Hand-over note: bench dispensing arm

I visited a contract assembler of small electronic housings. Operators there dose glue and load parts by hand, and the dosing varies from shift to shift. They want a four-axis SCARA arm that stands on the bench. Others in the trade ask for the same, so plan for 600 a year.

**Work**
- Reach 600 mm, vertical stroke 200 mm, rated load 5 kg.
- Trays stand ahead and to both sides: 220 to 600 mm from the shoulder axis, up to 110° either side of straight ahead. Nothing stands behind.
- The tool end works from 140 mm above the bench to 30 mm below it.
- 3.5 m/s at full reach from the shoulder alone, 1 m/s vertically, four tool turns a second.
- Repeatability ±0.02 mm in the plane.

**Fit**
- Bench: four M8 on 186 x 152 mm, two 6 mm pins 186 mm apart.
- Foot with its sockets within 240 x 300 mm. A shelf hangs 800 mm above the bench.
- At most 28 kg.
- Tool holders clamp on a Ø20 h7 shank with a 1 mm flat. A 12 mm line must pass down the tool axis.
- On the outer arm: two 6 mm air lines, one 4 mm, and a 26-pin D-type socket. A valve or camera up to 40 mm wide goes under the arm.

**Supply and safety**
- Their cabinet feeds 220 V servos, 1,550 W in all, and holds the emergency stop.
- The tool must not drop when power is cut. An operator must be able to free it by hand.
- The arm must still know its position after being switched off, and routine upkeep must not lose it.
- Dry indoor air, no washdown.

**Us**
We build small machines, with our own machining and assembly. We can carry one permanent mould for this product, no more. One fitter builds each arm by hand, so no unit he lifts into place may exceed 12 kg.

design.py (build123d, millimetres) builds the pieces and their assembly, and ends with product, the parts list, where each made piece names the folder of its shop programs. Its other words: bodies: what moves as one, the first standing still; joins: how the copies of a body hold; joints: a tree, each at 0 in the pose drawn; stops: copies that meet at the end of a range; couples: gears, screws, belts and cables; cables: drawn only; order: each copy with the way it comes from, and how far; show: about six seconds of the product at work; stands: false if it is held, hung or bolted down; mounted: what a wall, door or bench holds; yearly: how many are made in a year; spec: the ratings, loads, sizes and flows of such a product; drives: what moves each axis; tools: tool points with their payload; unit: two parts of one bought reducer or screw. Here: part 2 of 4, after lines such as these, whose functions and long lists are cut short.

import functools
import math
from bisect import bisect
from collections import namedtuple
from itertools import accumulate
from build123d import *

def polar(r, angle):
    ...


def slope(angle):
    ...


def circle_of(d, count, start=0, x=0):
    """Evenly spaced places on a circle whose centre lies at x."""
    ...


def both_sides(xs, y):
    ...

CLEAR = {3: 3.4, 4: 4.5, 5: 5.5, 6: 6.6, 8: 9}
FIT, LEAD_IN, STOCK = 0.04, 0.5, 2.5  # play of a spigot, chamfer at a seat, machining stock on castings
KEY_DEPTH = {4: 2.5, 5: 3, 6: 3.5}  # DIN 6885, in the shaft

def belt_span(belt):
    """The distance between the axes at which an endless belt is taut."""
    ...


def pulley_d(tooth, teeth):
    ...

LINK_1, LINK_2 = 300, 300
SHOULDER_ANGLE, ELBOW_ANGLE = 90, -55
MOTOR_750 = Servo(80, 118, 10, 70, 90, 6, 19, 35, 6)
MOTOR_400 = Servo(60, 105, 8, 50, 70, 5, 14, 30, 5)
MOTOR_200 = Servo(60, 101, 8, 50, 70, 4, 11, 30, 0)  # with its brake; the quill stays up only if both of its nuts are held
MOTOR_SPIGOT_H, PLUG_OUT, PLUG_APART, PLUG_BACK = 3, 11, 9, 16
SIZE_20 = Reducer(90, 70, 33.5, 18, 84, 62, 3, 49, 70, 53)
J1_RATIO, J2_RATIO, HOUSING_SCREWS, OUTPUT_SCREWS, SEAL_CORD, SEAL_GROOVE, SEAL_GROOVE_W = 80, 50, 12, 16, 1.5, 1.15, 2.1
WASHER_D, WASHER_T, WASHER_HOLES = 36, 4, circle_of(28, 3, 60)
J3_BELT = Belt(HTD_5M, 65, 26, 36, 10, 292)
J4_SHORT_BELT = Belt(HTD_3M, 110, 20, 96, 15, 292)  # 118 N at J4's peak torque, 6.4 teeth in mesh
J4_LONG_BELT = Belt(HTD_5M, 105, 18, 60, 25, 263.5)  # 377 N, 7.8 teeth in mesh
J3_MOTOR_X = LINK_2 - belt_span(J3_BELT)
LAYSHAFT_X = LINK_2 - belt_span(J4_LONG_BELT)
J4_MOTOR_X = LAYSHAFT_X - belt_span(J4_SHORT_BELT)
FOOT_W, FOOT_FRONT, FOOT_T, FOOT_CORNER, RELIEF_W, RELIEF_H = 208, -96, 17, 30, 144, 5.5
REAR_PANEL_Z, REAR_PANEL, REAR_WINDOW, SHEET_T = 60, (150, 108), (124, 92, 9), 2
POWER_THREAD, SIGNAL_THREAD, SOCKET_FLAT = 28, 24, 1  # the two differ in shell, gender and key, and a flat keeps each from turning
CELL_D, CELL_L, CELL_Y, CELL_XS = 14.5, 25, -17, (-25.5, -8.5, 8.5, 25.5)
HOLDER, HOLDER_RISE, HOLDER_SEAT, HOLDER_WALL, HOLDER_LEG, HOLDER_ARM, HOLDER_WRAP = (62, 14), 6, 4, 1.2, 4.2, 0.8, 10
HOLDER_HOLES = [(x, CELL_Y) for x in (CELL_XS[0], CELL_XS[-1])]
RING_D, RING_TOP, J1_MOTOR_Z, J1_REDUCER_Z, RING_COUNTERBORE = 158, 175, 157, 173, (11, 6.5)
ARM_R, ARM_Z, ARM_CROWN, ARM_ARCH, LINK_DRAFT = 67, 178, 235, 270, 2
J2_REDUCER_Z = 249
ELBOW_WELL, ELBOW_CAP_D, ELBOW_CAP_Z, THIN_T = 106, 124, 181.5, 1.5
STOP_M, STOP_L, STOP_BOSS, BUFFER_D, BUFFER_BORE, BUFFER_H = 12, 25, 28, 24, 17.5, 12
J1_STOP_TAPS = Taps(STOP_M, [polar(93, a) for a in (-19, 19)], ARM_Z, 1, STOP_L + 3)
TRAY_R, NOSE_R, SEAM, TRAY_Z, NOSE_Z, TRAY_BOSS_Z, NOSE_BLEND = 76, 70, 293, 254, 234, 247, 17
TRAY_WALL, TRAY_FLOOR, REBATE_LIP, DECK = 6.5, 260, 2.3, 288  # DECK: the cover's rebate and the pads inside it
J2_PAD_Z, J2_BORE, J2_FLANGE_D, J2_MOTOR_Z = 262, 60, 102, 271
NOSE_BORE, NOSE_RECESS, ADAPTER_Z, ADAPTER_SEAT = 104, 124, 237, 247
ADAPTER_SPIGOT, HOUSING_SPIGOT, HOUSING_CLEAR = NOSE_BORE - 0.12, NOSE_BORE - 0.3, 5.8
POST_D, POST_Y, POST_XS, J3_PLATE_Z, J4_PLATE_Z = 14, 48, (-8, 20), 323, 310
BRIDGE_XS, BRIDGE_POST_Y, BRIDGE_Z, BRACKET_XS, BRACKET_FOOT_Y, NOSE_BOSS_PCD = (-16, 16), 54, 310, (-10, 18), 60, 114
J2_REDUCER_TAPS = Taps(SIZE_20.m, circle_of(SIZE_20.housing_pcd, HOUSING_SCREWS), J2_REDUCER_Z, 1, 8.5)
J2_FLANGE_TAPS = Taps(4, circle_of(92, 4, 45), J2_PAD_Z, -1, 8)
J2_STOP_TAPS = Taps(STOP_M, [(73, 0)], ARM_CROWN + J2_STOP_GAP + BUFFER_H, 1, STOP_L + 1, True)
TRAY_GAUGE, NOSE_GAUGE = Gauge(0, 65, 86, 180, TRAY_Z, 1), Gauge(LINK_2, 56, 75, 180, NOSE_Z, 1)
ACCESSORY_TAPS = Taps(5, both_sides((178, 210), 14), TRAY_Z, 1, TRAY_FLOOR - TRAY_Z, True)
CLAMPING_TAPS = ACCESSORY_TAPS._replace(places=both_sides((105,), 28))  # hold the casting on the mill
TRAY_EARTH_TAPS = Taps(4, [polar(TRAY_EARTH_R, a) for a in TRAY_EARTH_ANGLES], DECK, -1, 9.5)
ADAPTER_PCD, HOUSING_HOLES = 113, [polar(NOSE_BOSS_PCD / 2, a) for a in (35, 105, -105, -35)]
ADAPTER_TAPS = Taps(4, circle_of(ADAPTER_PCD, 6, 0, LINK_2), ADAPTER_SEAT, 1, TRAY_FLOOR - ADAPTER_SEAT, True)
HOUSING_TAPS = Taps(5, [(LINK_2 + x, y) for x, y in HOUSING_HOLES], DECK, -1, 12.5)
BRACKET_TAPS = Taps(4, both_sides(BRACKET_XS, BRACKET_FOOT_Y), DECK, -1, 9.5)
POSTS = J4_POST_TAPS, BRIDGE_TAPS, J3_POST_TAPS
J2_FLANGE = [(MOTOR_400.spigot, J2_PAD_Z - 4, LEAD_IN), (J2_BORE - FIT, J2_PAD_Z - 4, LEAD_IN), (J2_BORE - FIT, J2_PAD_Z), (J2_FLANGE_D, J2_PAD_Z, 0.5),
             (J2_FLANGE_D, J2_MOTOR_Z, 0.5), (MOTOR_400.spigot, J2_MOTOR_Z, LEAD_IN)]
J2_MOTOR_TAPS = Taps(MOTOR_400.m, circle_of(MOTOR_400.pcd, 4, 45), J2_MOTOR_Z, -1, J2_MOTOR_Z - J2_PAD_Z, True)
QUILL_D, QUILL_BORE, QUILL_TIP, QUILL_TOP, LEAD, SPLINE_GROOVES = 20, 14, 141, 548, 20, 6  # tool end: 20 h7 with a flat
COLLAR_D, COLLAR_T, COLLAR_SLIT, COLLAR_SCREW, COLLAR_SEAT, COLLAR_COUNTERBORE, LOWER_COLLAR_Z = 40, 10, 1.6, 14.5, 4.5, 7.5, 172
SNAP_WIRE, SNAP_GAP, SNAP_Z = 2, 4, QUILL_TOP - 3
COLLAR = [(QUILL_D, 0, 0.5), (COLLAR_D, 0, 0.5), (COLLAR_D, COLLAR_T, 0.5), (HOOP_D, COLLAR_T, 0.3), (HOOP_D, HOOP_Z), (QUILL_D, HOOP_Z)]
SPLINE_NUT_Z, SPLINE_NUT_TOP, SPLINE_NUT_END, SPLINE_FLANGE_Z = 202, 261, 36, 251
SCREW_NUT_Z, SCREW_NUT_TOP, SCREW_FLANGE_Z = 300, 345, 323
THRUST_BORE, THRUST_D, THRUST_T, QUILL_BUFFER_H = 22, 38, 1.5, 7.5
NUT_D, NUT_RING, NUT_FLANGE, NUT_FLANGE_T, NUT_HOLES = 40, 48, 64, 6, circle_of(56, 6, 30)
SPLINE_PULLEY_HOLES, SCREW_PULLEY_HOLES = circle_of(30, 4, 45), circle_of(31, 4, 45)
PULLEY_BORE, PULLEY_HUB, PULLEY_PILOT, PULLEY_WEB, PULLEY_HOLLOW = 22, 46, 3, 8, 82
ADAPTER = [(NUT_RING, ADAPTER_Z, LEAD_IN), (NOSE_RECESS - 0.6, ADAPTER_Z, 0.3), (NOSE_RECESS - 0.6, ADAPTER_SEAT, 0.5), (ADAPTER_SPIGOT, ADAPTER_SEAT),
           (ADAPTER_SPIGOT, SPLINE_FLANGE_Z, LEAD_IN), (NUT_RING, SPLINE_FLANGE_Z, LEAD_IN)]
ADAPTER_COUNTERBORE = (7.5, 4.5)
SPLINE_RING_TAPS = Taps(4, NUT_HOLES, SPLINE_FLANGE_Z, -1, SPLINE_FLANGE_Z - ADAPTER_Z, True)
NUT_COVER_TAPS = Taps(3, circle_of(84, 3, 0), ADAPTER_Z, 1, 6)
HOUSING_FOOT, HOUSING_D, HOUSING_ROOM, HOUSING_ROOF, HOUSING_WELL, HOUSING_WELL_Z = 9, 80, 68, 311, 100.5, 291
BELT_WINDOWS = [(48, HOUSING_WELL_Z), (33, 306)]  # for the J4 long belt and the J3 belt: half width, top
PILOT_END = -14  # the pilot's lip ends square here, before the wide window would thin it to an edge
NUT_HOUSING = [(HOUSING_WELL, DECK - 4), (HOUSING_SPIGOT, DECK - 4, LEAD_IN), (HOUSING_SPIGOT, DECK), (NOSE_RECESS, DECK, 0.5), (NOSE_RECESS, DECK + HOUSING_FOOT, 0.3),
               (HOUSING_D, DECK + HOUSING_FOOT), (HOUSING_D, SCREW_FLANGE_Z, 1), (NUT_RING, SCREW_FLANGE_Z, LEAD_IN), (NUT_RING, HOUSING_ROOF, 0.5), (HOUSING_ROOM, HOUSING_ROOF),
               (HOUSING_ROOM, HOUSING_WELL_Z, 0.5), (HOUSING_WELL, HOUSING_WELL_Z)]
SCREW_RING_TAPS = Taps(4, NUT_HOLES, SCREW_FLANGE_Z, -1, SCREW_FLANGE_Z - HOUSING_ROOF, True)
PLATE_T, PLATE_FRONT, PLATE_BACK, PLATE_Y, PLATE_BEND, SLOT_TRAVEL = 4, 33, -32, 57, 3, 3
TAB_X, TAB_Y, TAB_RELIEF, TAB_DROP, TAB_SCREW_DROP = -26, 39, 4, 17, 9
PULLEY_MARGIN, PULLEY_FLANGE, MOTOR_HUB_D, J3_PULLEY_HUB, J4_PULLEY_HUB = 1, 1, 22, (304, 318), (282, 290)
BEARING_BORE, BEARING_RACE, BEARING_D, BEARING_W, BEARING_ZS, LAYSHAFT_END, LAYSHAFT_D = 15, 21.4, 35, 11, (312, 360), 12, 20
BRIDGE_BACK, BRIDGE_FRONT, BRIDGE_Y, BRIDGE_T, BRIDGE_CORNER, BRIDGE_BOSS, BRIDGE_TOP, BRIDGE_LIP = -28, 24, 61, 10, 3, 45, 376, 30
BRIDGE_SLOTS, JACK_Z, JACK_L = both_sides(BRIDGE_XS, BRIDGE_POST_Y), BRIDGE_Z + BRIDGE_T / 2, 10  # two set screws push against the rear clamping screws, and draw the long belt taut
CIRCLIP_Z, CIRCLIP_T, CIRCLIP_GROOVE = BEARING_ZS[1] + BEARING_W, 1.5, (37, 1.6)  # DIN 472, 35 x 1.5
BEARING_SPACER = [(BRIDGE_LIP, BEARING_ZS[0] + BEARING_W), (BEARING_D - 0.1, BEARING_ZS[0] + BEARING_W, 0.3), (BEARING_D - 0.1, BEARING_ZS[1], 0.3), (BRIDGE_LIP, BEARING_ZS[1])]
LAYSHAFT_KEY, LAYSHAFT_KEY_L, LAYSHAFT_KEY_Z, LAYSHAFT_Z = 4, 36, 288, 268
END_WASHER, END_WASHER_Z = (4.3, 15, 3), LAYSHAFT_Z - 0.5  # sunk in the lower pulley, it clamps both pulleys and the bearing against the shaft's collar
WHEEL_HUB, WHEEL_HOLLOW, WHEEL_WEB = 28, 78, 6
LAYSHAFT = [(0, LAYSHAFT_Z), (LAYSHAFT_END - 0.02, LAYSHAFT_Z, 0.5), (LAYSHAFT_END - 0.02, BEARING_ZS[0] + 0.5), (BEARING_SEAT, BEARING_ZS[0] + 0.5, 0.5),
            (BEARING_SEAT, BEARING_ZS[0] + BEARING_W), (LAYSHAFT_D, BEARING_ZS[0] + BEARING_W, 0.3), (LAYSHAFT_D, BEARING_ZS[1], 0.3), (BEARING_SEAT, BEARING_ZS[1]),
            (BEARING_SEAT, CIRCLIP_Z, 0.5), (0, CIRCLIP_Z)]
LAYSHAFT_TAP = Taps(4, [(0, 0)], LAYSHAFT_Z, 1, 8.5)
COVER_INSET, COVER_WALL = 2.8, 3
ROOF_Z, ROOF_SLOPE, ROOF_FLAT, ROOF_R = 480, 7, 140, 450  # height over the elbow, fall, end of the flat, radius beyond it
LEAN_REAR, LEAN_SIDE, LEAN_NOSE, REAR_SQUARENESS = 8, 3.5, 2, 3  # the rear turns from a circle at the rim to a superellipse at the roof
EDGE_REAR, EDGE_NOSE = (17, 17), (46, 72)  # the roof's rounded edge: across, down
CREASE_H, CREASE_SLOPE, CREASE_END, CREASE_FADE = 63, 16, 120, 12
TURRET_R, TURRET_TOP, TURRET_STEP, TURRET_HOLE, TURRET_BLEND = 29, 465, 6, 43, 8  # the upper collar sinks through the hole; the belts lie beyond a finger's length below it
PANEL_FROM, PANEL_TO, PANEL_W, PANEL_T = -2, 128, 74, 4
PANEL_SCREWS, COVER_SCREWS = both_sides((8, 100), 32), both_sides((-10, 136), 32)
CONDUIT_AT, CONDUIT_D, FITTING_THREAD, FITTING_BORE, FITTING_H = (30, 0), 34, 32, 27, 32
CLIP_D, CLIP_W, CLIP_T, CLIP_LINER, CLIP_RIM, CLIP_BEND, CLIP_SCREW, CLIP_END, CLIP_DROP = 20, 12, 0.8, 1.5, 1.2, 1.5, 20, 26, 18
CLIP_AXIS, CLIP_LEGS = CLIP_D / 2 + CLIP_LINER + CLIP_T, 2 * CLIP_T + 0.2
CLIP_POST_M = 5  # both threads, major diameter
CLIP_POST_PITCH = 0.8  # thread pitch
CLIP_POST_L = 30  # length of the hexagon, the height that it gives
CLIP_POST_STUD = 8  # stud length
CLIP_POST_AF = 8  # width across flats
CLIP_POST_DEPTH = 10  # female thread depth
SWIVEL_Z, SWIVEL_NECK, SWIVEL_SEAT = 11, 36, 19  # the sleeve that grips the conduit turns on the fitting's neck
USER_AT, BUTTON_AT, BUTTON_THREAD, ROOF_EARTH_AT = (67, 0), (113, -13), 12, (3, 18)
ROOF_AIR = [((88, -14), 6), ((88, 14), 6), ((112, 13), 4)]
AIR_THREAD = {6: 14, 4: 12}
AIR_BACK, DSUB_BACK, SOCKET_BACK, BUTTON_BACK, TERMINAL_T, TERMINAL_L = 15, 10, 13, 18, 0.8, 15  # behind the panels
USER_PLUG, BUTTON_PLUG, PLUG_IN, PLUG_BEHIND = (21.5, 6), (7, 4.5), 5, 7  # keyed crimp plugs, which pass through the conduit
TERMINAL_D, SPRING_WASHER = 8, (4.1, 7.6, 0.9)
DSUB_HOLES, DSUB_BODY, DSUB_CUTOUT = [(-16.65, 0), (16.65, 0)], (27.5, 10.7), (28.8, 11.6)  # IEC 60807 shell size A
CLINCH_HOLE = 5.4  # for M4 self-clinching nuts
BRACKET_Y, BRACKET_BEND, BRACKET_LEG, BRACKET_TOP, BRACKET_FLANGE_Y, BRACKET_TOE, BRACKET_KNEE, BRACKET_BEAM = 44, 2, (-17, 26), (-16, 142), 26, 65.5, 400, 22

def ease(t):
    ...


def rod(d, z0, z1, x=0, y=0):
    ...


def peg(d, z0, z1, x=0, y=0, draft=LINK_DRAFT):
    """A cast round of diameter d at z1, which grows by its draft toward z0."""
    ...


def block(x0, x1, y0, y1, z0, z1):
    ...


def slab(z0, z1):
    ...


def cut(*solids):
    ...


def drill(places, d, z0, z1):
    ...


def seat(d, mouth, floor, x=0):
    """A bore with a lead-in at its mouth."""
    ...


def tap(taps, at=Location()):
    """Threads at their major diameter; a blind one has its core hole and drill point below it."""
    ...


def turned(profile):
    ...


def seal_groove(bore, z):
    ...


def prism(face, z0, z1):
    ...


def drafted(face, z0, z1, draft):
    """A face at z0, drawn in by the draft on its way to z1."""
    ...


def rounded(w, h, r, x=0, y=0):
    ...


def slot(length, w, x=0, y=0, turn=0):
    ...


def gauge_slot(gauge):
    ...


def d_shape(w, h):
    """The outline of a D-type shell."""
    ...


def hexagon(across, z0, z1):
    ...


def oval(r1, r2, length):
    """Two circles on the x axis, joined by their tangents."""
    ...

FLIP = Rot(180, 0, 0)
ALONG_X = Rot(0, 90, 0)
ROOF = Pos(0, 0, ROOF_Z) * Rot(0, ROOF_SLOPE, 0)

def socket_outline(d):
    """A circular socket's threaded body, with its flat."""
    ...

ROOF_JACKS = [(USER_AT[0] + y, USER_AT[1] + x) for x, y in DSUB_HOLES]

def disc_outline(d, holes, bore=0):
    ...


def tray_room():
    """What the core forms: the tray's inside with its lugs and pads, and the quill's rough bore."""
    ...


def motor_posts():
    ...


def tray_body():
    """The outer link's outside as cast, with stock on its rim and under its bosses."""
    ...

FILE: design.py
def make_outer_link():
    with BuildPart() as tray:
        add(tray_body())
        cut(tray_room())
        add(motor_posts())
        rebate = oval(TRAY_R - REBATE_LIP, NOSE_R - REBATE_LIP, LINK_2)
        posts = [rod(POST_D + 2, DECK - 1, taps.face, x, y) for taps in POSTS for x, y in taps.places]
        cut(slab(SEAM, 400).fuse(prism(rebate, DECK, SEAM + 1)).cut(*posts))
        cut(slab(200, NOSE_Z), block(-70, 60, -70, 70, 200, TRAY_BOSS_Z), rod(STOP_BOSS + 2, 200, J2_STOP_TAPS.face, *J2_STOP_TAPS.places[0]))
        cut(rod(J2_FLANGE_D + 4, J2_PAD_Z, DECK + 1), rod(NOSE_RECESS, NOSE_Z, ADAPTER_SEAT, LINK_2))
        seat(SIZE_20.housing_d, TRAY_BOSS_Z, J2_REDUCER_Z)
        seat(J2_BORE, J2_PAD_Z, J2_REDUCER_Z)
        seat(NOSE_BORE, ADAPTER_SEAT, DECK, LINK_2)
        for taps in (J2_REDUCER_TAPS, J2_FLANGE_TAPS, J2_STOP_TAPS, ACCESSORY_TAPS, CLAMPING_TAPS, TRAY_EARTH_TAPS, ADAPTER_TAPS, HOUSING_TAPS, BRACKET_TAPS, *POSTS):
            tap(taps)
        gauge_slot(TRAY_GAUGE)
        gauge_slot(NOSE_GAUGE)
    return tray.part


def make_j2_motor_flange():
    with BuildPart() as flange:
        add(turned(J2_FLANGE))
        drill(J2_FLANGE_TAPS.places, CLEAR[4], J2_PAD_Z, J2_MOTOR_Z)
        tap(J2_MOTOR_TAPS)
    return flange.part


ADAPTER_HOLES = [(x - LINK_2, y) for x, y in ADAPTER_TAPS.places]


def make_spline_nut_adapter():
    with BuildPart() as adapter:
        add(turned(ADAPTER))
        drill(ADAPTER_HOLES, CLEAR[4], ADAPTER_Z, ADAPTER_SEAT)
        drill(ADAPTER_HOLES, ADAPTER_COUNTERBORE[0], ADAPTER_Z, ADAPTER_Z + ADAPTER_COUNTERBORE[1])
        tap(SPLINE_RING_TAPS)
        tap(NUT_COVER_TAPS)
    return adapter.part


def nut_cover_outline():
    return disc_outline(NOSE_RECESS - 1, NUT_COVER_TAPS.places, SPLINE_NUT_END + 2)


def make_nut_cover():
    with BuildPart() as cover:
        extrude(nut_cover_outline(), THIN_T)
    return cover.part


def make_screw_nut_housing():
    with BuildPart() as housing:
        add(turned(NUT_HOUSING))
        for half, top in BELT_WINDOWS:
            cut(block(-NOSE_RECESS, 0, -half, half, DECK - 5, top))
        cut(block(-NOSE_RECESS, PILOT_END, -NOSE_RECESS, NOSE_RECESS, DECK - 5, DECK))
        drill(HOUSING_HOLES, HOUSING_CLEAR, DECK, DECK + HOUSING_FOOT)
        tap(SCREW_RING_TAPS)
    return housing.part


def rim_of(belt):
    """The lower and upper face of a pulley's teeth."""
    return belt.z - PULLEY_MARGIN, belt.z + belt.width + PULLEY_MARGIN


def groove_edges(tooth, teeth):
    """One pitch of a pulley's rim about +x, clockwise: a tip's land, its corner, the round root, and the next tip's corner."""
    (root, depth, corner), r = tooth.groove, pulley_d(tooth, teeth) / 2
    middle = Vector(r - depth + root, 0)
    turn = math.degrees(math.acos((middle.X ** 2 + (r - corner) ** 2 - (root + corner) ** 2) / (2 * middle.X * (r - corner))))
    x, y, _ = middle + (Vector(polar(r - corner, turn)) - middle) * root / (root + corner)
    with BuildLine() as pitch:
        RadiusArc(polar(r, 360 / teeth - turn), polar(r, turn), r)
        RadiusArc(polar(r, turn), (x, y), corner)
        ThreePointArc((x, y), (r - depth, 0), (x, -y))
        RadiusArc((x, -y), polar(r, -turn), corner)
    return pitch.edges()


def toothed_rim(tooth, teeth, start):
    """A pulley's outline, with a groove at the angle start."""
    pitch = groove_edges(tooth, teeth)
    return Face(Wire([Rot(0, 0, start + 360 * k / teeth) * edge for k in range(teeth) for edge in pitch]))


def first_groove(belt):
    """The large pulley's first groove, which a belt with an odd number of teeth moves by half a pitch."""
    return belt.teeth % 2 * 180 / belt.large


def spline_pulley_section(d):
    (z0, z1), web = rim_of(J4_LONG_BELT), SPLINE_NUT_TOP + PULLEY_WEB
    return [(PULLEY_BORE, SPLINE_NUT_TOP), (NUT_D, SPLINE_NUT_TOP), (NUT_D, SPLINE_NUT_TOP - PULLEY_PILOT, LEAD_IN), (PULLEY_HUB, SPLINE_NUT_TOP - PULLEY_PILOT), (PULLEY_HUB, z0),
            (d, z0), (d, z1), (PULLEY_HOLLOW, z1, 0.5), (PULLEY_HOLLOW, web), (PULLEY_BORE, web)]


def screw_pulley_section(d):
    z0, z1 = rim_of(J3_BELT)
    return [(PULLEY_BORE, z0, 0.5), (d, z0), (d, z1), (NUT_D, z1, LEAD_IN), (NUT_D, SCREW_NUT_Z), (PULLEY_BORE, SCREW_NUT_Z)]


def large_pulley(section, belt, holes=()):
    z0, z1 = rim_of(belt)
    with BuildPart() as pulley:
        add(turned(section(pulley_d(belt.tooth, belt.large) + 2)))
        add(prism(toothed_rim(belt.tooth, belt.large, first_groove(belt)), z0 - 10, z1 + 10), mode=Mode.INTERSECT)
        if holes:
            drill(holes, CLEAR[4], z0 - 10, z1 + 10)
    return pulley.part


def make_spline_nut_pulley():
    return large_pulley(spline_pulley_section, J4_LONG_BELT, SPLINE_PULLEY_HOLES)


def make_screw_nut_pulley():
    return large_pulley(screw_pulley_section, J3_BELT, SCREW_PULLEY_HOLES)


def make_quill_buffer():
    with BuildPart() as buffer:
        with BuildSketch():
            Circle(THRUST_D / 2)
            Circle(THRUST_BORE / 2, mode=Mode.SUBTRACT)
        extrude(amount=QUILL_BUFFER_H)
    return buffer.part


def hub_keyway_to(shaft, key):
    return shaft / 2 + key - KEY_DEPTH[key] + 0.2


def key_place(shaft, key, z):
    """A key's underside on the floor of its keyway, on the shaft's +x side."""
    return Pos(shaft / 2 - KEY_DEPTH[key], 0, z) * ALONG_X


def make_intermediate_shaft():
    with BuildPart() as shaft:
        add(turned(LAYSHAFT))
        cut(key_place(LAYSHAFT_END, LAYSHAFT_KEY, LAYSHAFT_KEY_Z) * prism(slot(LAYSHAFT_KEY_L, LAYSHAFT_KEY), 0, LAYSHAFT_KEY))
        tap(LAYSHAFT_TAP)
    return shaft.part


def make_bearing_spacer():
    with BuildPart() as spacer:
        add(turned(BEARING_SPACER))
    return spacer.part


def bridge_outline():
    return rounded(BRIDGE_FRONT - BRIDGE_BACK, 2 * BRIDGE_Y, BRIDGE_CORNER, (BRIDGE_FRONT + BRIDGE_BACK) / 2)


def make_intermediate_housing():
    with BuildPart() as housing:
        add(prism(bridge_outline(), BRIDGE_Z, BRIDGE_Z + BRIDGE_T))
        add(rod(BRIDGE_BOSS, BRIDGE_Z, BRIDGE_TOP))
        cut(rod(BRIDGE_LIP, BRIDGE_Z, BRIDGE_TOP), rod(CIRCLIP_GROOVE[0], CIRCLIP_Z, CIRCLIP_Z + CIRCLIP_GROOVE[1]))
        seat(BEARING_D, BRIDGE_TOP, BEARING_ZS[0])
        cut(*(prism(slot(CLEAR[5] + 2 * SLOT_TRAVEL, CLEAR[5], x, y), BRIDGE_Z, BRIDGE_TOP) for x, y in BRIDGE_SLOTS))
        cut(*(Pos(0, y, JACK_Z) * ALONG_X * rod(4, BRIDGE_BACK, BRIDGE_XS[0]) for y in (BRIDGE_POST_Y, -BRIDGE_POST_Y)))
    return housing.part


MOTOR_200_HOLES = circle_of(MOTOR_200.pcd, 4, 45)


def motor_plate_outline(tab_end):
    """The plate's flat part, with its two tabs running out to x = tab_end."""
    root, inner = TAB_X + PLATE_BEND + 2, TAB_Y - TAB_RELIEF
    with BuildSketch() as plan:
        with BuildLine():
            for s in (1, -1):
                Polyline((PLATE_FRONT, 0), (PLATE_FRONT, s * PLATE_Y), (tab_end, s * PLATE_Y), (tab_end, s * TAB_Y), (root, s * TAB_Y))
                ThreePointArc((root, s * TAB_Y), (root + TAB_RELIEF / 2, s * (TAB_Y + inner) / 2), (root, s * inner))
                Polyline((root, s * inner), (PLATE_BACK, s * inner), (PLATE_BACK, 0))
        make_face()
        fillet(plan.vertices().filter_by(lambda v: (v.X, abs(v.Y)) in ((PLATE_FRONT, PLATE_Y), (PLATE_BACK, inner))), 3)
        Circle(MOTOR_200.spigot / 2 + 0.15, mode=Mode.SUBTRACT)
        with Locations(both_sides(POST_XS, POST_Y)):
            SlotOverall(CLEAR[5] + 2 * SLOT_TRAVEL, CLEAR[5], mode=Mode.SUBTRACT)
    return plan.face()


def make_motor_plate():
    with BuildPart() as plate:
        extrude(motor_plate_outline(TAB_X + PLATE_BEND), PLATE_T, dir=(0, 0, 1))
        with BuildSketch() as tab:
            with BuildLine():
                RadiusArc((TAB_X + PLATE_BEND, 0), (TAB_X, -PLATE_BEND), -PLATE_BEND)
                Polyline((TAB_X, -PLATE_BEND), (TAB_X, -TAB_DROP), (TAB_X - PLATE_T, -TAB_DROP), (TAB_X - PLATE_T, -PLATE_BEND))
                RadiusArc((TAB_X - PLATE_T, -PLATE_BEND), (TAB_X + PLATE_BEND, PLATE_T), PLATE_BEND + PLATE_T)
                Line((TAB_X + PLATE_BEND, PLATE_T), (TAB_X + PLATE_BEND, 0))
            make_face()
        for y in (TAB_Y, -PLATE_Y):
            extrude(Pos(0, y, 0) * Rot(90, 0, 0) * tab.face(), PLATE_Y - TAB_Y, dir=(0, 1, 0))
        cut(*(Pos(TAB_X, y, -TAB_SCREW_DROP) * ALONG_X * rod(4, -PLATE_T, 0) for y in (POST_Y, -POST_Y)))
        drill(MOTOR_200_HOLES, 4, 0, PLATE_T)
    return plate.part


def make_quill_collar():
    with BuildPart() as collar:
        add(turned(COLLAR))
        cut(block(0, COLLAR_D, -COLLAR_SLIT / 2, COLLAR_SLIT / 2, 0, COLLAR_T))
        cut(COLLAR_SCREW_AT * prism(slot(COLLAR_D / 2 + COLLAR_COUNTERBORE, COLLAR_COUNTERBORE, COLLAR_D / 4), 0, COLLAR_D))
        cut(COLLAR_SCREW_AT * rod(CLEAR[4], -COLLAR_SEAT, 0), COLLAR_SCREW_AT * rod(4, -COLLAR_D, -COLLAR_SEAT))
    return collar.part


COLLAR_SCREW_AT = Pos(COLLAR_SCREW, -COLLAR_SEAT, COLLAR_T / 2) * Rot(90, 0, 0)


# ---------------------------------------------------------------- cover and user panel

def roof_height(x, wall=0):
    fall = slope(ROOF_SLOPE) + max(x - ROOF_FLAT, 0) / ROOF_R
    return ROOF_Z - x * slope(ROOF_SLOPE) - max(x - ROOF_FLAT, 0) ** 2 / (2 * ROOF_R) - wall * math.hypot(1, fall)


def cover_stations():
    """Places along one half of the cover's rim, from the rear to the nose: x, y, the way out, and the wall's lean."""
    rear, nose = TRAY_R - COVER_INSET, NOSE_R - COVER_INSET
    a = math.degrees(math.acos((rear - nose) / LINK_2))
    (x1, y1), (x2, y2) = polar(rear, a), polar(nose, a)
    stations, high = [], ROOF_Z - DECK
    for k in range(8):
        way = 180 - (180 - a) * k / 8
        top = sum(abs(part / (rear - high * slope(lean))) ** REAR_SQUARENESS for part, lean in zip(polar(1, way), (LEAN_REAR, LEAN_SIDE))) ** (-1 / REAR_SQUARENESS)
        stations.append((*polar(rear, way), way, min(max(math.degrees(math.atan2(rear - top, high)), LEAN_SIDE), LEAN_REAR)))
    stations += [(x1 + (LINK_2 + x2 - x1) * k / 21, y1 + (y2 - y1) * k / 21, a, LEAN_SIDE) for k in range(21)]
    for k in range(9):
        x, y = polar(nose, a * (1 - k / 8))
        stations.append((LINK_2 + x, y, a * (1 - k / 8), LEAN_SIDE + (LEAN_NOSE - LEAN_SIDE) * ease(k / 8)))
    return stations


def cover_meridian(x, y, way, lean, wall):
    """Points up the cover's side: three from the rim to the crease, the others on to just above the roof."""
    nx, ny = polar(1, way)
    nose = ease((x - 90) / (LINK_2 + 40 - 90))
    across, down = (a + (b - a) * nose - wall for a, b in zip(EDGE_REAR, EDGE_NOSE))
    run = CREASE_H - (x + TRAY_R) * slope(CREASE_SLOPE) - 10
    crease = 10 + (run + math.hypot(run, 8)) / 2
    bulge = 0.6 * crease * slope(lean) * ease((CREASE_END - x) / 80)

    def top(s):
        return roof_height(x - nx * s, wall) + 0.015 * down - DECK

    fine, start = [], top(wall + 150 * slope(lean)) - down
    for k in range(100):
        h = crease + (start - crease) * k / 100
        fine.append((wall + h * slope(lean) - bulge * math.exp((crease - h) / CREASE_FADE), h))
    for turn in range(89):
        c, s = polar(1, turn)
        inward = wall + (start + down * s) * slope(lean) + across * (1 - c)
        fine.append((inward, (start + down * s) * (1 + (top(inward) / (start + down) - 1) * ease(turn / 60))))
    ways = [math.atan2(b[0] - a[0], b[1] - a[1]) for a, b in zip(fine, fine[1:])]
    run = [0, *accumulate(math.dist(a, b) + 55 * abs(v - u) for a, b, u, v in zip(fine, fine[1:], [ways[0], *ways], ways))]
    spots = [(min(bisect(run, s := run[-1] * k / 16) - 1, len(run) - 2), s) for k in range(17)]
    upper = [tuple(p + (q - p) * (s - run[i]) / (run[i + 1] - run[i]) for p, q in zip(fine[i], fine[i + 1])) for i, s in spots]
    lower = [(wall, 0), ((wall + upper[0][0]) / 2, crease / 2)]
    return [Vector(x - nx * s, y - ny * s, DECK + h) for s, h in lower + upper]


@functools.cache
def cover_body(wall=0):
    """The cover as a solid; with a wall, the room inside it."""
    half = [cover_meridian(*station, wall) for station in cover_stations()]
    rows = [[m[k] for m in half] + [Vector(m[k].X, -m[k].Y, m[k].Z) for m in half[-2:0:-1]] for k in range(len(half[0]))]
    rows.append([Vector(p.X, p.Y, ROOF_Z + 30) for p in rows[-1]])
    rings = [Wire([Edge.make_spline(row, periodic=True, parameters=list(range(len(row) + 1)))]) for row in rows]
    skin = [face for band in (rings[:3], rings[2:-1], rings[-2:]) for face in Shell.make_loft(band).faces()]
    with BuildPart() as body:
        add(Solid(Shell([Face(rings[0]), *skin, Face(rings[-1])])).fix())
        with BuildSketch(Plane.XZ):
            with BuildLine():
                Polyline((400, roof_height(400, wall)), (400, 560), (-100, 560), (-100, roof_height(-100, wall)), (ROOF_FLAT, roof_height(ROOF_FLAT, wall)))
                Spline([(x, roof_height(x, wall)) for x in range(ROOF_FLAT, 401, 52)], tangents=[polar(1, -ROOF_SLOPE), (1, roof_height(400.5, wall) - roof_height(399.5, wall))])
            make_face()
        extrude(amount=100, both=True, mode=Mode.SUBTRACT)
        r, step = TURRET_R - wall, TURRET_TOP - TURRET_STEP - wall
        with BuildSketch(Plane.XZ.shift_origin((LINK_2, 0, 0))):
            crown = [(r - 0.2, step + TURRET_STEP - 2), (r - 2.2, step + TURRET_STEP)] if wall else [(r - 1, step + 0.6), (r - 1.2, step + TURRET_STEP)]
            Polygon((0, 370), (r + (step - 370) * slope(2), 370), (r, step), *crown, (0, step + TURRET_STEP), align=None)
        revolve(axis=Axis((LINK_2, 0, 0), (0, 0, 1)))
        foot = [e for e in body.edges() if 375 < (p := e.position_at(0.5)).Z < 440 and abs(math.hypot(p.X - LINK_2, p.Y) - r - (step - p.Z) * slope(2)) < 0.05 and e.geom_type != GeomType.LINE]
        fillet(foot, TURRET_BLEND + wall)
    return body.part


def roof_openings():
    """The window for the user panel, the holes for the cover's screws, and the quill's way out."""
    middle = (ROOF * Pos((PANEL_FROM + PANEL_TO) / 2, 0, -COVER_WALL / 2)).position.X
    window = drafted(rounded(PANEL_TO - PANEL_FROM + 2, PANEL_W + 3, 5, middle), ROOF_Z + 5, ROOF_Z - 25, 1)
    screws = [peg(5, p.Z + 4, p.Z - 4, p.X, p.Y, 1) for p in ((ROOF * Pos(u, v, -COVER_WALL / 2)).position for u, v in COVER_SCREWS)]
    return [window, *screws, peg(TURRET_HOLE, TURRET_TOP + 1, TURRET_TOP - COVER_WALL - 1, LINK_2, 0, 3)]


def make_cover():
    with BuildPart() as cover:
        add(cover_body())
        cut(cover_body(COVER_WALL))
        cut(*roof_openings())
    return cover.part


def user_panel_outline():
    with BuildSketch() as plan:
        add(rounded(PANEL_TO - PANEL_FROM, PANEL_W, 4.5, (PANEL_FROM + PANEL_TO) / 2))
        for at, d in [(CONDUIT_AT, FITTING_THREAD), (BUTTON_AT, BUTTON_THREAD), *((at, AIR_THREAD[tube]) for at, tube in ROOF_AIR)]:
            with Locations(at):
                Circle(d / 2 + 0.2, mode=Mode.SUBTRACT)
        add(Pos(*USER_AT) * Rot(0, 0, 90) * d_shape(*DSUB_CUTOUT), mode=Mode.SUBTRACT)
    return plan.face()


def make_user_panel():
    with BuildPart() as panel:
        extrude(user_panel_outline(), PANEL_T, dir=(0, 0, 1))
        drill(PANEL_SCREWS, CLEAR[4], 0, PANEL_T)
        drill(ROOF_JACKS, 3, 0, PANEL_T)
        drill([ROOF_EARTH_AT], 4, 0, PANEL_T)
    return panel.part


def bracket_web():
    """The upright's corners in x and z, between its two bends."""
    reach = BRACKET_BEND + SHEET_T
    rear, front, beam = ((ROOF * Pos(u, 0, -COVER_WALL - down)).position for u, down in ((BRACKET_TOP[0], reach), (BRACKET_TOP[1], reach), (BRACKET_TOP[1], BRACKET_BEAM)))
    return [(BRACKET_LEG[0], DECK + reach), (BRACKET_LEG[1], DECK + reach), (BRACKET_LEG[1], BRACKET_KNEE), (beam.X, beam.Z), (front.X, front.Z), (rear.X, rear.Z)]


def flange_section(length):
    """A right-angle bend and its flange, from the upright's edge at the origin, toward +x and up."""
    r, t = BRACKET_BEND, SHEET_T
    with BuildSketch() as section:
        with BuildLine():
            RadiusArc((0, 0), (r + t, r + t), r + t)
            Polyline((r + t, r + t), (length, r + t), (length, r), (r + t, r))
            RadiusArc((r + t, r), (t, 0), -r)
            Line((t, 0), (0, 0))
        make_face()
    return section.face()


CLIP_POST_AT = ROOF * Pos(CONDUIT_AT[0] - CLIP_SCREW, BRACKET_Y - SHEET_T, -COVER_WALL - CLIP_DROP) * Rot(90, 0, 0)

def make_left_panel_bracket():
    reach = BRACKET_BEND + SHEET_T
    with BuildPart() as bracket:
        extrude(Face(Wire.make_polygon([(x, BRACKET_Y, z) for x, z in bracket_web()])), SHEET_T, dir=(0, -1, 0))
        top = ROOF * Plane((BRACKET_TOP[1], BRACKET_Y, -COVER_WALL - reach), x_dir=(0, -1, 0), z_dir=(-1, 0, 0)).location
        extrude(top * flange_section(BRACKET_Y - BRACKET_FLANGE_Y), BRACKET_TOP[1] - BRACKET_TOP[0], dir=Plane(top).z_dir)
        foot = Plane((BRACKET_LEG[1], BRACKET_Y - SHEET_T, DECK + reach), x_dir=(0, 1, 0), z_dir=(-1, 0, 0))
        extrude(foot.location * flange_section(BRACKET_TOE - BRACKET_Y + SHEET_T), BRACKET_LEG[1] - BRACKET_LEG[0], dir=foot.z_dir)
        drill([(x, BRACKET_FOOT_Y) for x in BRACKET_XS], CLEAR[4], DECK, DECK + SHEET_T)
        cut(CLIP_POST_AT * rod(CLEAR[5], -SHEET_T, 0))
        cut(*(ROOF * rod(CLINCH_HOLE, -COVER_WALL - SHEET_T, -COVER_WALL, u, v) for u, v in PANEL_SCREWS + COVER_SCREWS if v > 0))
    return bracket.part


def make_right_panel_bracket():
    with BuildPart() as bracket:
        add(mirror(make_left_panel_bracket(), Plane.XZ, mode=Mode.PRIVATE))
    return bracket.part


# ---------------------------------------------------------------- bought parts

CAP_HEAD = {3: (5.5, 2.5), 4: (7, 3), 5: (8.5, 4), 6: (10, 5), 12: (18, 10)}  # ISO 4762: head, key
BUTTON_HEAD = {3: (5.7, 1.65, 2), 4: (7.6, 2.2, 2.5)}  # ISO 7380: head, height, key


@functools.cache
def cap_screw(d, length):
    head, key = CAP_HEAD[d]
    with BuildPart() as screw:
        add(turned([(0, -length), (d, -length, 0.12 * d), (d, 0), (head, 0), (head, d, 0.08 * d), (0, d)]))
        cut(hexagon(key, 0.45 * d, d))
    return screw.part


@functools.cache
def button_screw(d, length):
    head, high, key = BUTTON_HEAD[d]
    with BuildPart() as screw:
        add(turned([(0, -length), (d, -length, 0.12 * d), (d, 0), (head, 0), (head, 0.15 * high), (0.8 * head, 0.65 * high), (0.45 * head, high), (0, high)]))
        cut(hexagon(key, 0.35 * high, high))
    return screw.part


def hexagon_screw(d, across, high, length):
    with BuildPart() as screw:
        add([turned([(0, -length), (d, -length, 0.12 * d), (d, 0), (0, 0)]), hexagon(across, 0, high)])
    return screw.part


def dowel_pin(d, length):
    return turned([(0, 0), (d, 0, 0.1 * d), (d, length, 0.1 * d), (0, length)])


def set_screw(d, length):
    with BuildPart() as screw:
        add(turned([(0, -length), (d, -length, 0.12 * d), (d, 0), (0, 0)]))
        cut(hexagon(d / 2, -d / 2, 0))
    return screw.part


def nut(d, across, thick):
    with BuildPart() as part:
        add(hexagon(across, 0, thick))
        cut(rod(d, 0, thick))
    return part.part


def clinch_nut():
    return turned([(4, -0.9), (CLINCH_HOLE, -0.9), (CLINCH_HOLE, 0), (7.9, 0), (7.9, 2), (4, 2)])


def o_ring(bore):
    with BuildPart() as seal:
        Torus((bore + SEAL_CORD) / 2, SEAL_CORD / 2)
    return seal.part


def parallel_key(w, length):
    with BuildPart() as key:
        extrude(slot(length, w), w)
    return key.part


def motor_key_length(motor):
    return motor.shaft_length - 10


def motor_key_place(motor):
    return key_place(motor.shaft, motor.key, motor.shaft_length - 2 - motor_key_length(motor) / 2)


def motor_plug(motor, side):
    """Where the cable leaves the power plug (side -1) or the encoder plug (side 1)."""
    return motor.square / 2 + PLUG_OUT / 2, side * PLUG_APART, PLUG_BACK - motor.length


def servo_stator(motor):
    """The case with its windings, encoder cap and two keyed plugs; the shaft points to +z."""
    holes, half = circle_of(motor.pcd, 4, 45), motor.square / 2
    with BuildPart() as case:
        with BuildSketch():
            Rectangle(motor.square, motor.square)
            Circle(motor.pcd / 2 + motor.m + 0.5, mode=Mode.INTERSECT)
        extrude(amount=22 - motor.length)
        add(prism(rounded(motor.square - 3, motor.square - 3, 12), -motor.length, 22 - motor.length))
        add(rod(motor.spigot - 0.03, 0, MOTOR_SPIGOT_H))
        for x, y, z in (motor_plug(motor, side) for side in (-1, 1)):
            add(block(half - 2, half + PLUG_OUT, y - 6.5, y + 6.5, z, z + 22))
        drill(holes, CAP_HEAD[motor.m][0] + 2, -motor.length, -motor.flange)
        drill(holes, CLEAR[motor.m], -motor.flange, 0)
        cut(rod(motor.shaft + 0.1, 12 - motor.length, MOTOR_SPIGOT_H), rod(half + 1, 31.9 - motor.length, -13.9))
    return case.part


def servo_rotor(motor):
    with BuildPart() as rotor:
        add(turned([(0, 13 - motor.length), (motor.shaft - 0.01, 13 - motor.length), (motor.shaft - 0.01, motor.shaft_length, 0.5), (0, motor.shaft_length)]))
        add(rod(motor.square / 2, 32 - motor.length, -14))
        if motor.key:
            cut(motor_key_place(motor) * prism(slot(motor_key_length(motor), motor.key), 0, motor.key))
            cut(rod(4, motor.shaft_length - 11, motor.shaft_length))
        else:
            cut(block(motor.shaft / 2 - 1, motor.shaft, -motor.shaft, motor.shaft, 5, motor.shaft_length))
    return rotor.part


def reducer_housing(unit):
    """The crossed roller bearing's outer ring with the hat-shaped flexspline, on its mounting face."""
    bore, tube = unit.output_d + 0.2, unit.cam_d + 1.8
    with BuildPart() as housing:
        add(turned([(unit.cam_d + 0.2, 0), (unit.housing_d - 0.03, 0, 0.4), (unit.housing_d - 0.03, unit.ring, 0.4), (bore, unit.ring), (bore, 14.05), (bore + 6, 11), (bore, 7.95),
                    (bore, 2.5), (tube, 2.5), (tube, unit.length - 2), (unit.cam_d + 0.2, unit.length - 2)]))
        drill(circle_of(unit.housing_pcd, HOUSING_SCREWS), unit.m + 0.5, 0, unit.ring)
        cut(seal_groove(unit.housing_seal, 0))
    return housing.part


def reducer_output(unit):
    """The bearing's inner ring with the circular spline."""
    d, bore = unit.output_d - 0.03, unit.cam_d + 2
    with BuildPart() as output:
        add(turned([(bore, 3), (d, 3), (d, 8), (d + 6, 11), (d, 14), (d, unit.length, 0.4), (bore, unit.length)]))
        drill(circle_of(unit.output_pcd, OUTPUT_SCREWS), unit.m, unit.length - 10, unit.length)
        cut(seal_groove(unit.output_seal, unit.length - SEAL_GROOVE))
    return output.part


def wave_generator(unit, motor, tip):
    """The cam with its thin ball bearing, on a hub bored for the motor's shaft, which ends at tip."""
    start, hub, top = tip - motor.shaft_length + 7, motor.shaft + 12, unit.length - 2
    with BuildPart() as generator:
        add(turned([(motor.shaft, start, 0.5), (hub, start), (hub, tip - 9), (43, tip - 9), (43, top - 10), (unit.cam_d, top - 10), (unit.cam_d, top),
                    (WASHER_D + 1, top), (WASHER_D + 1, tip), (motor.shaft, tip)]))
        cut(block(0, hub_keyway_to(motor.shaft, motor.key), -motor.key / 2, motor.key / 2, start, tip))
        drill(WASHER_HOLES, 3, tip - 7.5, tip)
    return generator.part


def spline_tracks(d, z0, z1):
    return [rod(d, z0, z1, x, y) for x, y in circle_of(QUILL_D + 0.8, SPLINE_GROOVES, 30)]


def quill_shaft():
    """The hollow ball screw spline shaft; its right-hand groove and its straight tracks run out at the top, where the nuts go on."""
    start = LOWER_COLLAR_Z + COLLAR_T + 2.5
    track = Wire([Edge.make_helix(LEAD, LEAD, QUILL_D / 2 + 0.5)])
    turn = Solid.sweep(Face(Wire.make_circle(1.6, Plane.XZ.shift_origin((QUILL_D / 2 + 0.5, 0, 0)))), track, is_frenet=True)
    with BuildPart() as shaft:
        add(Rot(0, 0, 15) * turned([(QUILL_BORE, QUILL_TIP), (QUILL_D - 0.01, QUILL_TIP, 0.7), (QUILL_D - 0.01, QUILL_TOP, 0.7), (QUILL_BORE, QUILL_TOP)]))
        with Locations((0, 0, SNAP_Z)):
            Torus(QUILL_D / 2 + 0.1, SNAP_WIRE / 2 + 0.1, mode=Mode.SUBTRACT)
        for k in range(math.ceil((QUILL_TOP - start) / LEAD)):
            cut(Pos(0, 0, start + k * LEAD) * turn)
        cut(*spline_tracks(2.2, QUILL_TIP - 1, QUILL_TOP + 1))
        cut(block(-QUILL_D, 1 - QUILL_D / 2, -QUILL_D, QUILL_D, QUILL_TIP + 8, QUILL_TIP + 20))
    return shaft.part


def snap_ring():
    gap = math.degrees(2 * math.asin(SNAP_GAP / QUILL_D))
    with BuildPart() as wire:
        Torus(QUILL_D / 2, SNAP_WIRE / 2, major_angle=360 - gap, rotation=(0, 0, gap / 2))
    return wire.part


def nut_ring(z0, flange):
    """The outer ring of a nut's angular contact bearing."""
    bore, race = NUT_D + 0.2, flange - 5
    with BuildPart() as outer:
        add(turned([(bore, z0), (NUT_RING - 0.02, z0, 0.4), (NUT_RING - 0.02, flange), (NUT_FLANGE, flange), (NUT_FLANGE, flange + NUT_FLANGE_T, 0.3),
                    (bore, flange + NUT_FLANGE_T), (bore, race + 2.05), (bore + 4, race), (bore, race - 2.05)]))
        drill(NUT_HOLES, CLEAR[4], flange, flange + NUT_FLANGE_T)
    return outer.part


def nut_race(flange):
    return [(NUT_D - 0.02, flange - 7), (NUT_D + 3.98, flange - 5), (NUT_D - 0.02, flange - 3)]


def spline_nut():
    bore = QUILL_D + 0.06
    with BuildPart() as inner:
        add(turned([(bore, SPLINE_NUT_Z), (SPLINE_NUT_END, SPLINE_NUT_Z, 0.8), (SPLINE_NUT_END, ADAPTER_Z + 1), (NUT_D - 0.02, ADAPTER_Z + 1), *nut_race(SPLINE_FLANGE_Z),
                    (NUT_D - 0.02, SPLINE_NUT_TOP, 0.4), (bore, SPLINE_NUT_TOP)]))
        add(spline_tracks(2.12, SPLINE_NUT_Z + 4, SPLINE_NUT_TOP - 11))
        drill(SPLINE_PULLEY_HOLES, 4, SPLINE_NUT_TOP - 10, SPLINE_NUT_TOP)
    return inner.part


def screw_nut():
    bore = QUILL_D + 0.06
    with BuildPart() as inner:
        add(turned([(bore, SCREW_NUT_Z), (NUT_D - 0.02, SCREW_NUT_Z, 0.4), *nut_race(SCREW_FLANGE_Z), (NUT_D - 0.02, SCREW_NUT_TOP, 0.8), (bore, SCREW_NUT_TOP)]))
        drill(SCREW_PULLEY_HOLES, 4, SCREW_NUT_Z, SCREW_NUT_Z + 9)
    return inner.part


def toothed_belt(belt):
    """An endless belt round its small pulley at the origin and its large one on +x."""
    tooth, span = belt.tooth, belt_span(belt)
    r1, r2 = (n * tooth.pitch / math.tau for n in (belt.small, belt.large))
    a = math.asin((r2 - r1) / span)
    wrap, run, length = r1 * (math.pi / 2 - a), span * math.cos(a), belt.teeth * tooth.pitch

    def at(s, h):
        """The point s along the pitch line from behind the small pulley, and h outside it."""
        s = (s + length / 2) % length - length / 2
        along = min(max(abs(s) - wrap, 0), run)
        r, turn = (r1, min(abs(s), wrap) / r1) if along < run else (r2, wrap / r1 + (abs(s) - wrap - run) / r2)
        x, y = (along * math.cos(a), along * math.sin(a)) if along < run else (span, 0)
        return x - (r + h) * math.cos(turn), math.copysign(y + (r + h) * math.sin(turn), s), belt.z

    crown, high, corner = tooth.crown
    flare = math.asin((high - crown - corner) / (crown + corner))
    foot, inside = (crown + corner) * math.cos(flare), []
    fillet_points = [(foot - corner * math.sin(turn), corner * (1 - math.cos(turn))) for turn in (0, math.pi / 4, math.pi / 2 - flare)]
    outline = [*((-u, v) for u, v in fillet_points), (0, high), *fillet_points[::-1], (tooth.pitch - foot, 0)]
    for k in range(belt.teeth):
        points = [at(k * tooth.pitch + u, -tooth.land - v + 0.03) for u, v in outline]
        inside += [*(Edge.make_three_point_arc(*points[n:n + 3]) for n in (0, 2, 4)), Edge.make_line(*points[6:])]
    with BuildPart() as part:
        add(prism(oval(r1 + tooth.back, r2 + tooth.back, span), belt.z, belt.z + belt.width))
        extrude(Face(Wire(inside)), belt.width, dir=(0, 0, 1), mode=Mode.SUBTRACT)
    return part.part


def small_pulley(belt):
    """The teeth and flanges of a stock pulley."""
    d, (z0, z1) = pulley_d(belt.tooth, belt.small), rim_of(belt)
    with BuildPart() as pulley:
        add(prism(toothed_rim(belt.tooth, belt.small, 180), z0, z1))
        add([rod(d + 5, z0 - PULLEY_FLANGE, z0), rod(d + 5, z1, z1 + PULLEY_FLANGE)])
    return pulley.part


def motor_pulley(belt, hub, set_z):
    with BuildPart() as pulley:
        add([small_pulley(belt), rod(MOTOR_HUB_D, *hub)])
        cut(rod(MOTOR_200.shaft, belt.z - 40, belt.z + 40))
        cut(*(Pos(0, 0, set_z) * Rot(0, 0, turn) * ALONG_X * rod(4, 0, MOTOR_HUB_D) for turn in (0, 90)))
    return pulley.part


def keyed_bore():
    cut(rod(LAYSHAFT_END, TRAY_FLOOR, BEARING_ZS[0]))
    cut(block(0, hub_keyway_to(LAYSHAFT_END, LAYSHAFT_KEY), -LAYSHAFT_KEY / 2, LAYSHAFT_KEY / 2, TRAY_FLOOR, BEARING_ZS[0]))


def intermediate_pulley():
    with BuildPart() as pulley:
        add([small_pulley(J4_LONG_BELT), rod(LAYSHAFT_D, rim_of(J4_LONG_BELT)[1], rim_of(J4_SHORT_BELT)[0])])
        cut(rod(END_WASHER[1] + 1, TRAY_FLOOR, END_WASHER_Z))
        keyed_bore()
    return pulley.part


def reduction_pulley_section(d):
    z0, z1 = rim_of(J4_SHORT_BELT)
    return [(0, z0), (WHEEL_HUB, z0), (WHEEL_HUB, z1 - WHEEL_WEB), (WHEEL_HOLLOW, z1 - WHEEL_WEB), (WHEEL_HOLLOW, z0), (d, z0), (d, z1), (LAYSHAFT_D, z1),
            (LAYSHAFT_D, BEARING_ZS[0]), (0, BEARING_ZS[0])]


def reduction_pulley():
    with BuildPart() as pulley:
        add(large_pulley(reduction_pulley_section, J4_SHORT_BELT))
        keyed_bore()
    return pulley.part


def hexagon_post(d, across, length, stud):
    with BuildPart() as post:
        add([hexagon(across, 0, length), rod(d, -stud, 0)])
        cut(rod(d, max(length - 10, 1), length))
    return post.part


def make_clip_post_standoff():
    up, down = (Align.CENTER, Align.CENTER, Align.MIN), (Align.CENTER, Align.CENTER, Align.MAX)
    with BuildPart() as standoff:
        Cylinder(0.59 * CLIP_POST_AF, CLIP_POST_L, align=up)
        chamfer(standoff.edges().filter_by(GeomType.CIRCLE), 0.08 * CLIP_POST_AF)  # turned ends, which cut the hexagon's corners
        with BuildSketch():
            RegularPolygon(CLIP_POST_AF / 2, 6, major_radius=False, rotation=30)
        extrude(amount=CLIP_POST_L, mode=Mode.INTERSECT)
        with Locations((0, 0, CLIP_POST_L)):
            Cylinder(CLIP_POST_M / 2, CLIP_POST_DEPTH, align=down, mode=Mode.SUBTRACT)  # female thread, at its major diameter
        Cylinder(CLIP_POST_M / 2 - 0.65 * CLIP_POST_PITCH, 1.5 * CLIP_POST_PITCH, align=down)  # undercut
        with Locations((0, 0, -1.5 * CLIP_POST_PITCH)):
            Cylinder(CLIP_POST_M / 2, CLIP_POST_STUD - 1.5 * CLIP_POST_PITCH, align=down)  # stud
        chamfer(standoff.edges().group_by(Axis.Z)[0], 0.6 * CLIP_POST_PITCH)
    return standoff.part


def bore_circlip():
    r, lug = CIRCLIP_GROOVE[0] / 2, 5.4
    with BuildPart() as clip:
        with BuildSketch():
            Circle(r)
            with Locations((0.7, 0)):
                Circle(r - 2.7, mode=Mode.SUBTRACT)
            with Locations(polar(r - lug / 2 - 0.2, 22), polar(r - lug / 2 - 0.2, -22)):
                Circle(lug / 2)
                Circle(1.25, mode=Mode.SUBTRACT)
            with Locations((r, 0)):
                Rectangle(2 * lug, 6.8, mode=Mode.SUBTRACT)
        extrude(amount=CIRCLIP_T)
    return clip.part


def swivel_neck(play):
    """The fitting's neck with its retaining bead, from the hexagon up."""
    d, top = SWIVEL_NECK + 2 * play, SWIVEL_SEAT - 1
    return [(d, SWIVEL_Z + play), (d, top - 3 - play), (d + 2, top - 3 - play), (d + 2, top + play)]


def conduit_fitting():
    with BuildPart() as fitting:
        add(turned([(0, -11), (FITTING_THREAD, -11, 0.8), (FITTING_THREAD, 0), (40, 0), (40, SWIVEL_Z), *swivel_neck(0), (0, SWIVEL_SEAT - 1)]))
        add(hexagon(41, 0, SWIVEL_Z))
        cut(rod(FITTING_BORE, -11, SWIVEL_SEAT))
    return fitting.part


def conduit_swivel():
    neck = swivel_neck(0.1)
    with BuildPart() as sleeve:
        add(turned([(44, neck[0][1]), (44, 27), (41, 27), (41, 29), (46, 29), (46, FITTING_H, 0.8), (CONDUIT_D + 0.6, FITTING_H), (CONDUIT_D + 0.6, neck[-1][1]), *neck[::-1]]))
        add([Rot(0, 0, 30 * k) * block(21, 23, -1.5, 1.5, 12, 26) for k in range(12) if k % 6 != 3])
        cut(*(Rot(0, 0, turn) * block(20.5, 24, -6, 6, 15, 24) for turn in (90, 270)))
    return sleeve.part


def clip_band():
    """A P-clip, closed: its lower leg lies on z = 0, the bundle runs along y, and the screw is at +x."""
    r, bend, leg = CLIP_AXIS - CLIP_T / 2, CLIP_BEND + CLIP_T / 2, CLIP_LEGS - CLIP_T / 2
    fall = math.degrees(math.asin((CLIP_AXIS - leg - bend) / (r + bend)))
    x, _ = polar(r + bend, fall)
    with BuildPart() as band:
        with BuildLine(Plane.XZ) as path:
            Line((CLIP_END, CLIP_T / 2), (0, CLIP_T / 2))
            CenterArc((0, CLIP_AXIS), r, -90, -270 - fall)
            CenterArc((x, leg + bend), bend, 180 - fall, 90 + fall)
            Line((x, leg), (CLIP_END, leg))
        with BuildSketch(Plane((CLIP_END, 0, CLIP_T / 2), x_dir=(0, 1, 0), z_dir=(-1, 0, 0))):
            Rectangle(CLIP_W, CLIP_T)
        sweep(path=path.line)
        drill([(CLIP_SCREW, 0)], 5.3, 0, CLIP_LEGS)
        fillet(band.edges().filter_by(Axis.Z).group_by(Axis.X)[-1], 0.4 * CLIP_W)
    return band.part


def clip_liner():
    with BuildPart() as liner:
        with BuildSketch(Plane.YZ) as channel:
            with Locations((0, (CLIP_T + CLIP_LINER - 0.8) / 2)):
                Rectangle(CLIP_W + 2 * CLIP_RIM, CLIP_T + CLIP_LINER + 0.8)
            with Locations((0, CLIP_T / 2)):
                Rectangle(CLIP_W + 0.1, CLIP_T + 0.1, mode=Mode.SUBTRACT)
            with Locations((0, -0.5)):
                Rectangle(CLIP_W - 4, 1.2, mode=Mode.SUBTRACT)
        extrude(amount=8)
        revolve(channel.sketch, axis=Axis((0, 0, CLIP_AXIS), (0, 1, 0)), revolution_arc=299)
        split(bisect_by=Plane.XY)
    return liner.part


def air_fitting(tube):
    """A bulkhead union takes a tube at each end; only the outer end's release ring is drawn"""
    d = AIR_THREAD[tube]
    with BuildPart() as fitting:
        add([rod(d, -AIR_BACK, 0), hexagon(d + 2, 0, 4), rod(d - 1, 4, 8.5)])
        cut(rod(tube + 0.1, -AIR_BACK, 9), rod(tube + 2, 4, 9), rod(tube + 3.6, 4, 5.5))
    return fitting.part


def release_ring(tube):
    return turned([(tube + 0.1, 4), (tube + 3.6, 4), (tube + 3.6, 5.5), (tube + 2, 5.5), (tube + 2, 10), (AIR_THREAD[tube], 10), (AIR_THREAD[tube], 11.5, 0.4), (tube + 0.1, 11.5)])


def crimp_plug(size, back, play=0):
    """A keyed plug in the back of a socket or switch; with play, the pocket that takes it."""
    w, h = (side + 2 * play for side in size)
    with BuildPart() as plug:
        add([block(-w / 2, w / 2, -h / 2, h / 2, -back - PLUG_BEHIND, PLUG_IN - back), block(-1 - play, 1 + play, 0, h / 2 + 1, -back - PLUG_BEHIND, PLUG_IN - back)])
    return plug.part


def d_socket():
    with BuildPart() as socket:
        add([prism(rounded(39.2, 12.5, 1.5), 0, 1), prism(d_shape(*DSUB_BODY), -DSUB_BACK, 0), prism(d_shape(25.2, 7.9), 1, 6)])
        drill([((k - (count - 1) / 2) * 2.29 + shift, y) for y, count, shift in ((-2, 9, 0.5), (0, 9, -0.6), (2, 8, -0.5)) for k in range(count)], 1, 3, 6)
        drill(DSUB_HOLES, 3.1, 0, 1)
        cut(crimp_plug(USER_PLUG, DSUB_BACK, 0.05))
    return socket.part


def socket_shell(d, key):
    with BuildPart() as shell:
        add(turned([(0, 0), (d + 8, 0), (d + 8, 3, 0.5), (d - 1, 3), (d - 1, 16, 0.6), (d - 5, 16), (d - 5, 6), (0, 6)]))
        add([prism(socket_outline(d), -SOCKET_BACK, 0), Rot(0, 0, key) * block(-1, 1, d / 2 - 4, d / 2 - 2, 6, 15)])
    return shell.part


def power_socket():
    with BuildPart() as socket:
        add([socket_shell(POWER_THREAD, 0), *(rod(1.5, 6, 13, x, y) for x, y in [(0, 0), *circle_of(8, 6), *circle_of(16, 12, 15)])])
    return socket.part


def signal_socket():
    with BuildPart() as socket:
        add([socket_shell(SIGNAL_THREAD, 120), rod(14, 6, 15)])
        drill(circle_of(5, 5) + circle_of(11, 11), 1, 8, 15)
    return socket.part


def push_button():
    with BuildPart() as button:
        add(turned([(0, -BUTTON_BACK), (BUTTON_THREAD, -BUTTON_BACK), (BUTTON_THREAD, 0), (14, 0), (14, 2, 0.6), (9.5, 2), (9.5, 5, 0.8), (0, 5)]))
        cut(crimp_plug(BUTTON_PLUG, BUTTON_BACK, 0.05))
    return button.part


def ring_terminal():
    with BuildPart() as terminal:
        add([rod(TERMINAL_D, 0, TERMINAL_T), block(0, 12, -2, 2, 0, TERMINAL_T), Pos(0, 0, 2.5) * ALONG_X * rod(4.6, 7, TERMINAL_L)])
        cut(rod(4.3, 0, TERMINAL_T))
    return terminal.part


def cell_holder():
    """Four spring clips, each on two legs over a thin base; the screws lie under the outer cells."""
    axes, places = [(x, HOLDER_RISE + CELL_D / 2) for x in CELL_XS], [(x, 0) for x, _ in HOLDER_HOLES]
    with BuildPart() as holder:
        with BuildSketch(Plane.XZ):
            with Locations(axes):
                Circle(CELL_D / 2 + HOLDER_ARM)
            Rectangle(HOLDER[0], HOLDER_WALL, align=(Align.CENTER, Align.MIN))
            with Locations([(x + side * HOLDER_LEG, 0) for x in CELL_XS for side in (1, -1)]):
                Rectangle(HOLDER_WALL, HOLDER_RISE + CELL_D / 2, align=(Align.CENTER, Align.MIN))
            with Locations(axes):
                Circle(CELL_D / 2 - 0.02, mode=Mode.SUBTRACT)
            Rectangle(2 * HOLDER[0], 2 * (HOLDER_RISE + HOLDER_WRAP), mode=Mode.INTERSECT)
        extrude(amount=HOLDER[1] / 2, both=True)
        add([rod(BUTTON_HEAD[3][0] + 0.5, 0, HOLDER_SEAT, x, y) for x, y in places])
        drill(places, CLEAR[3], 0, HOLDER_SEAT)
        drill(places, BUTTON_HEAD[3][0] + 0.8, HOLDER_SEAT, HOLDER_RISE + CELL_D / 2)
    return holder.part


def lithium_cell():
    return turned([(0, -CELL_L / 2), (CELL_D, -CELL_L / 2, 0.5), (CELL_D, CELL_L / 2, 0.5), (0, CELL_L / 2)])


# ---------------------------------------------------------------- places

INNER = Rot(0, 0, SHOULDER_ANGLE - 90)
OUTER = INNER * Pos(LINK_1, 0) * Rot(0, 0, ELBOW_ANGLE)
QUILL = OUTER * Pos(LINK_2, 0)
LAY = OUTER * Pos(LAYSHAFT_X, 0)
J3_AXIS, J4_AXIS = OUTER * Pos(J3_MOTOR_X, 0), OUTER * Pos(J4_MOTOR_X, 0)
J1_MOTOR, J1_UNIT = Pos(0, 0, J1_MOTOR_Z) * Rot(0, 0, 90), Pos(0, 0, J1_REDUCER_Z) * Rot(0, 0, 90)
J2_MOTOR, J2_UNIT, J2_OUTPUT = OUTER * Pos(0, 0, J2_MOTOR_Z) * FLIP, OUTER * Pos(0, 0, J2_REDUCER_Z) * FLIP, INNER * Pos(LINK_1, 0, J2_REDUCER_Z) * FLIP
J3_ROTOR, J4_ROTOR = J3_AXIS * Pos(0, 0, J3_PLATE_Z + PLATE_T) * FLIP, J4_AXIS * Pos(0, 0, J4_PLATE_Z + PLATE_T) * FLIP
J2_CASE, J3_MOTOR, J4_MOTOR = J2_MOTOR * Rot(0, 0, 180), J3_ROTOR * Rot(0, 0, 180), J4_ROTOR * Rot(0, 0, 90)  # turned for their plugs
J1_TIP, J2_TIP = J1_MOTOR_Z + MOTOR_750.shaft_length - J1_REDUCER_Z, J2_REDUCER_Z - J2_MOTOR_Z + MOTOR_400.shaft_length
WASHERS = [J1_UNIT * Pos(0, 0, J1_TIP), J2_UNIT * Pos(0, 0, J2_TIP)]
PLATES = [J3_AXIS * Pos(0, 0, J3_PLATE_Z), J4_AXIS * Pos(0, 0, J4_PLATE_Z)]
STOPS = [INNER * Pos(x, y, ARM_Z) for x, y in J1_STOP_TAPS.places] + [OUTER * Pos(*J2_STOP_TAPS.places[0], J2_STOP_TAPS.face)]
COLLARS = [QUILL * Pos(0, 0, LOWER_COLLAR_Z) * Rot(0, 0, 30), QUILL * Pos(0, 0, QUILL_TOP - COLLAR_T) * Rot(0, 0, -60)]
BOTTOM = Pos(0, 0, RELIEF_H - SHEET_T)
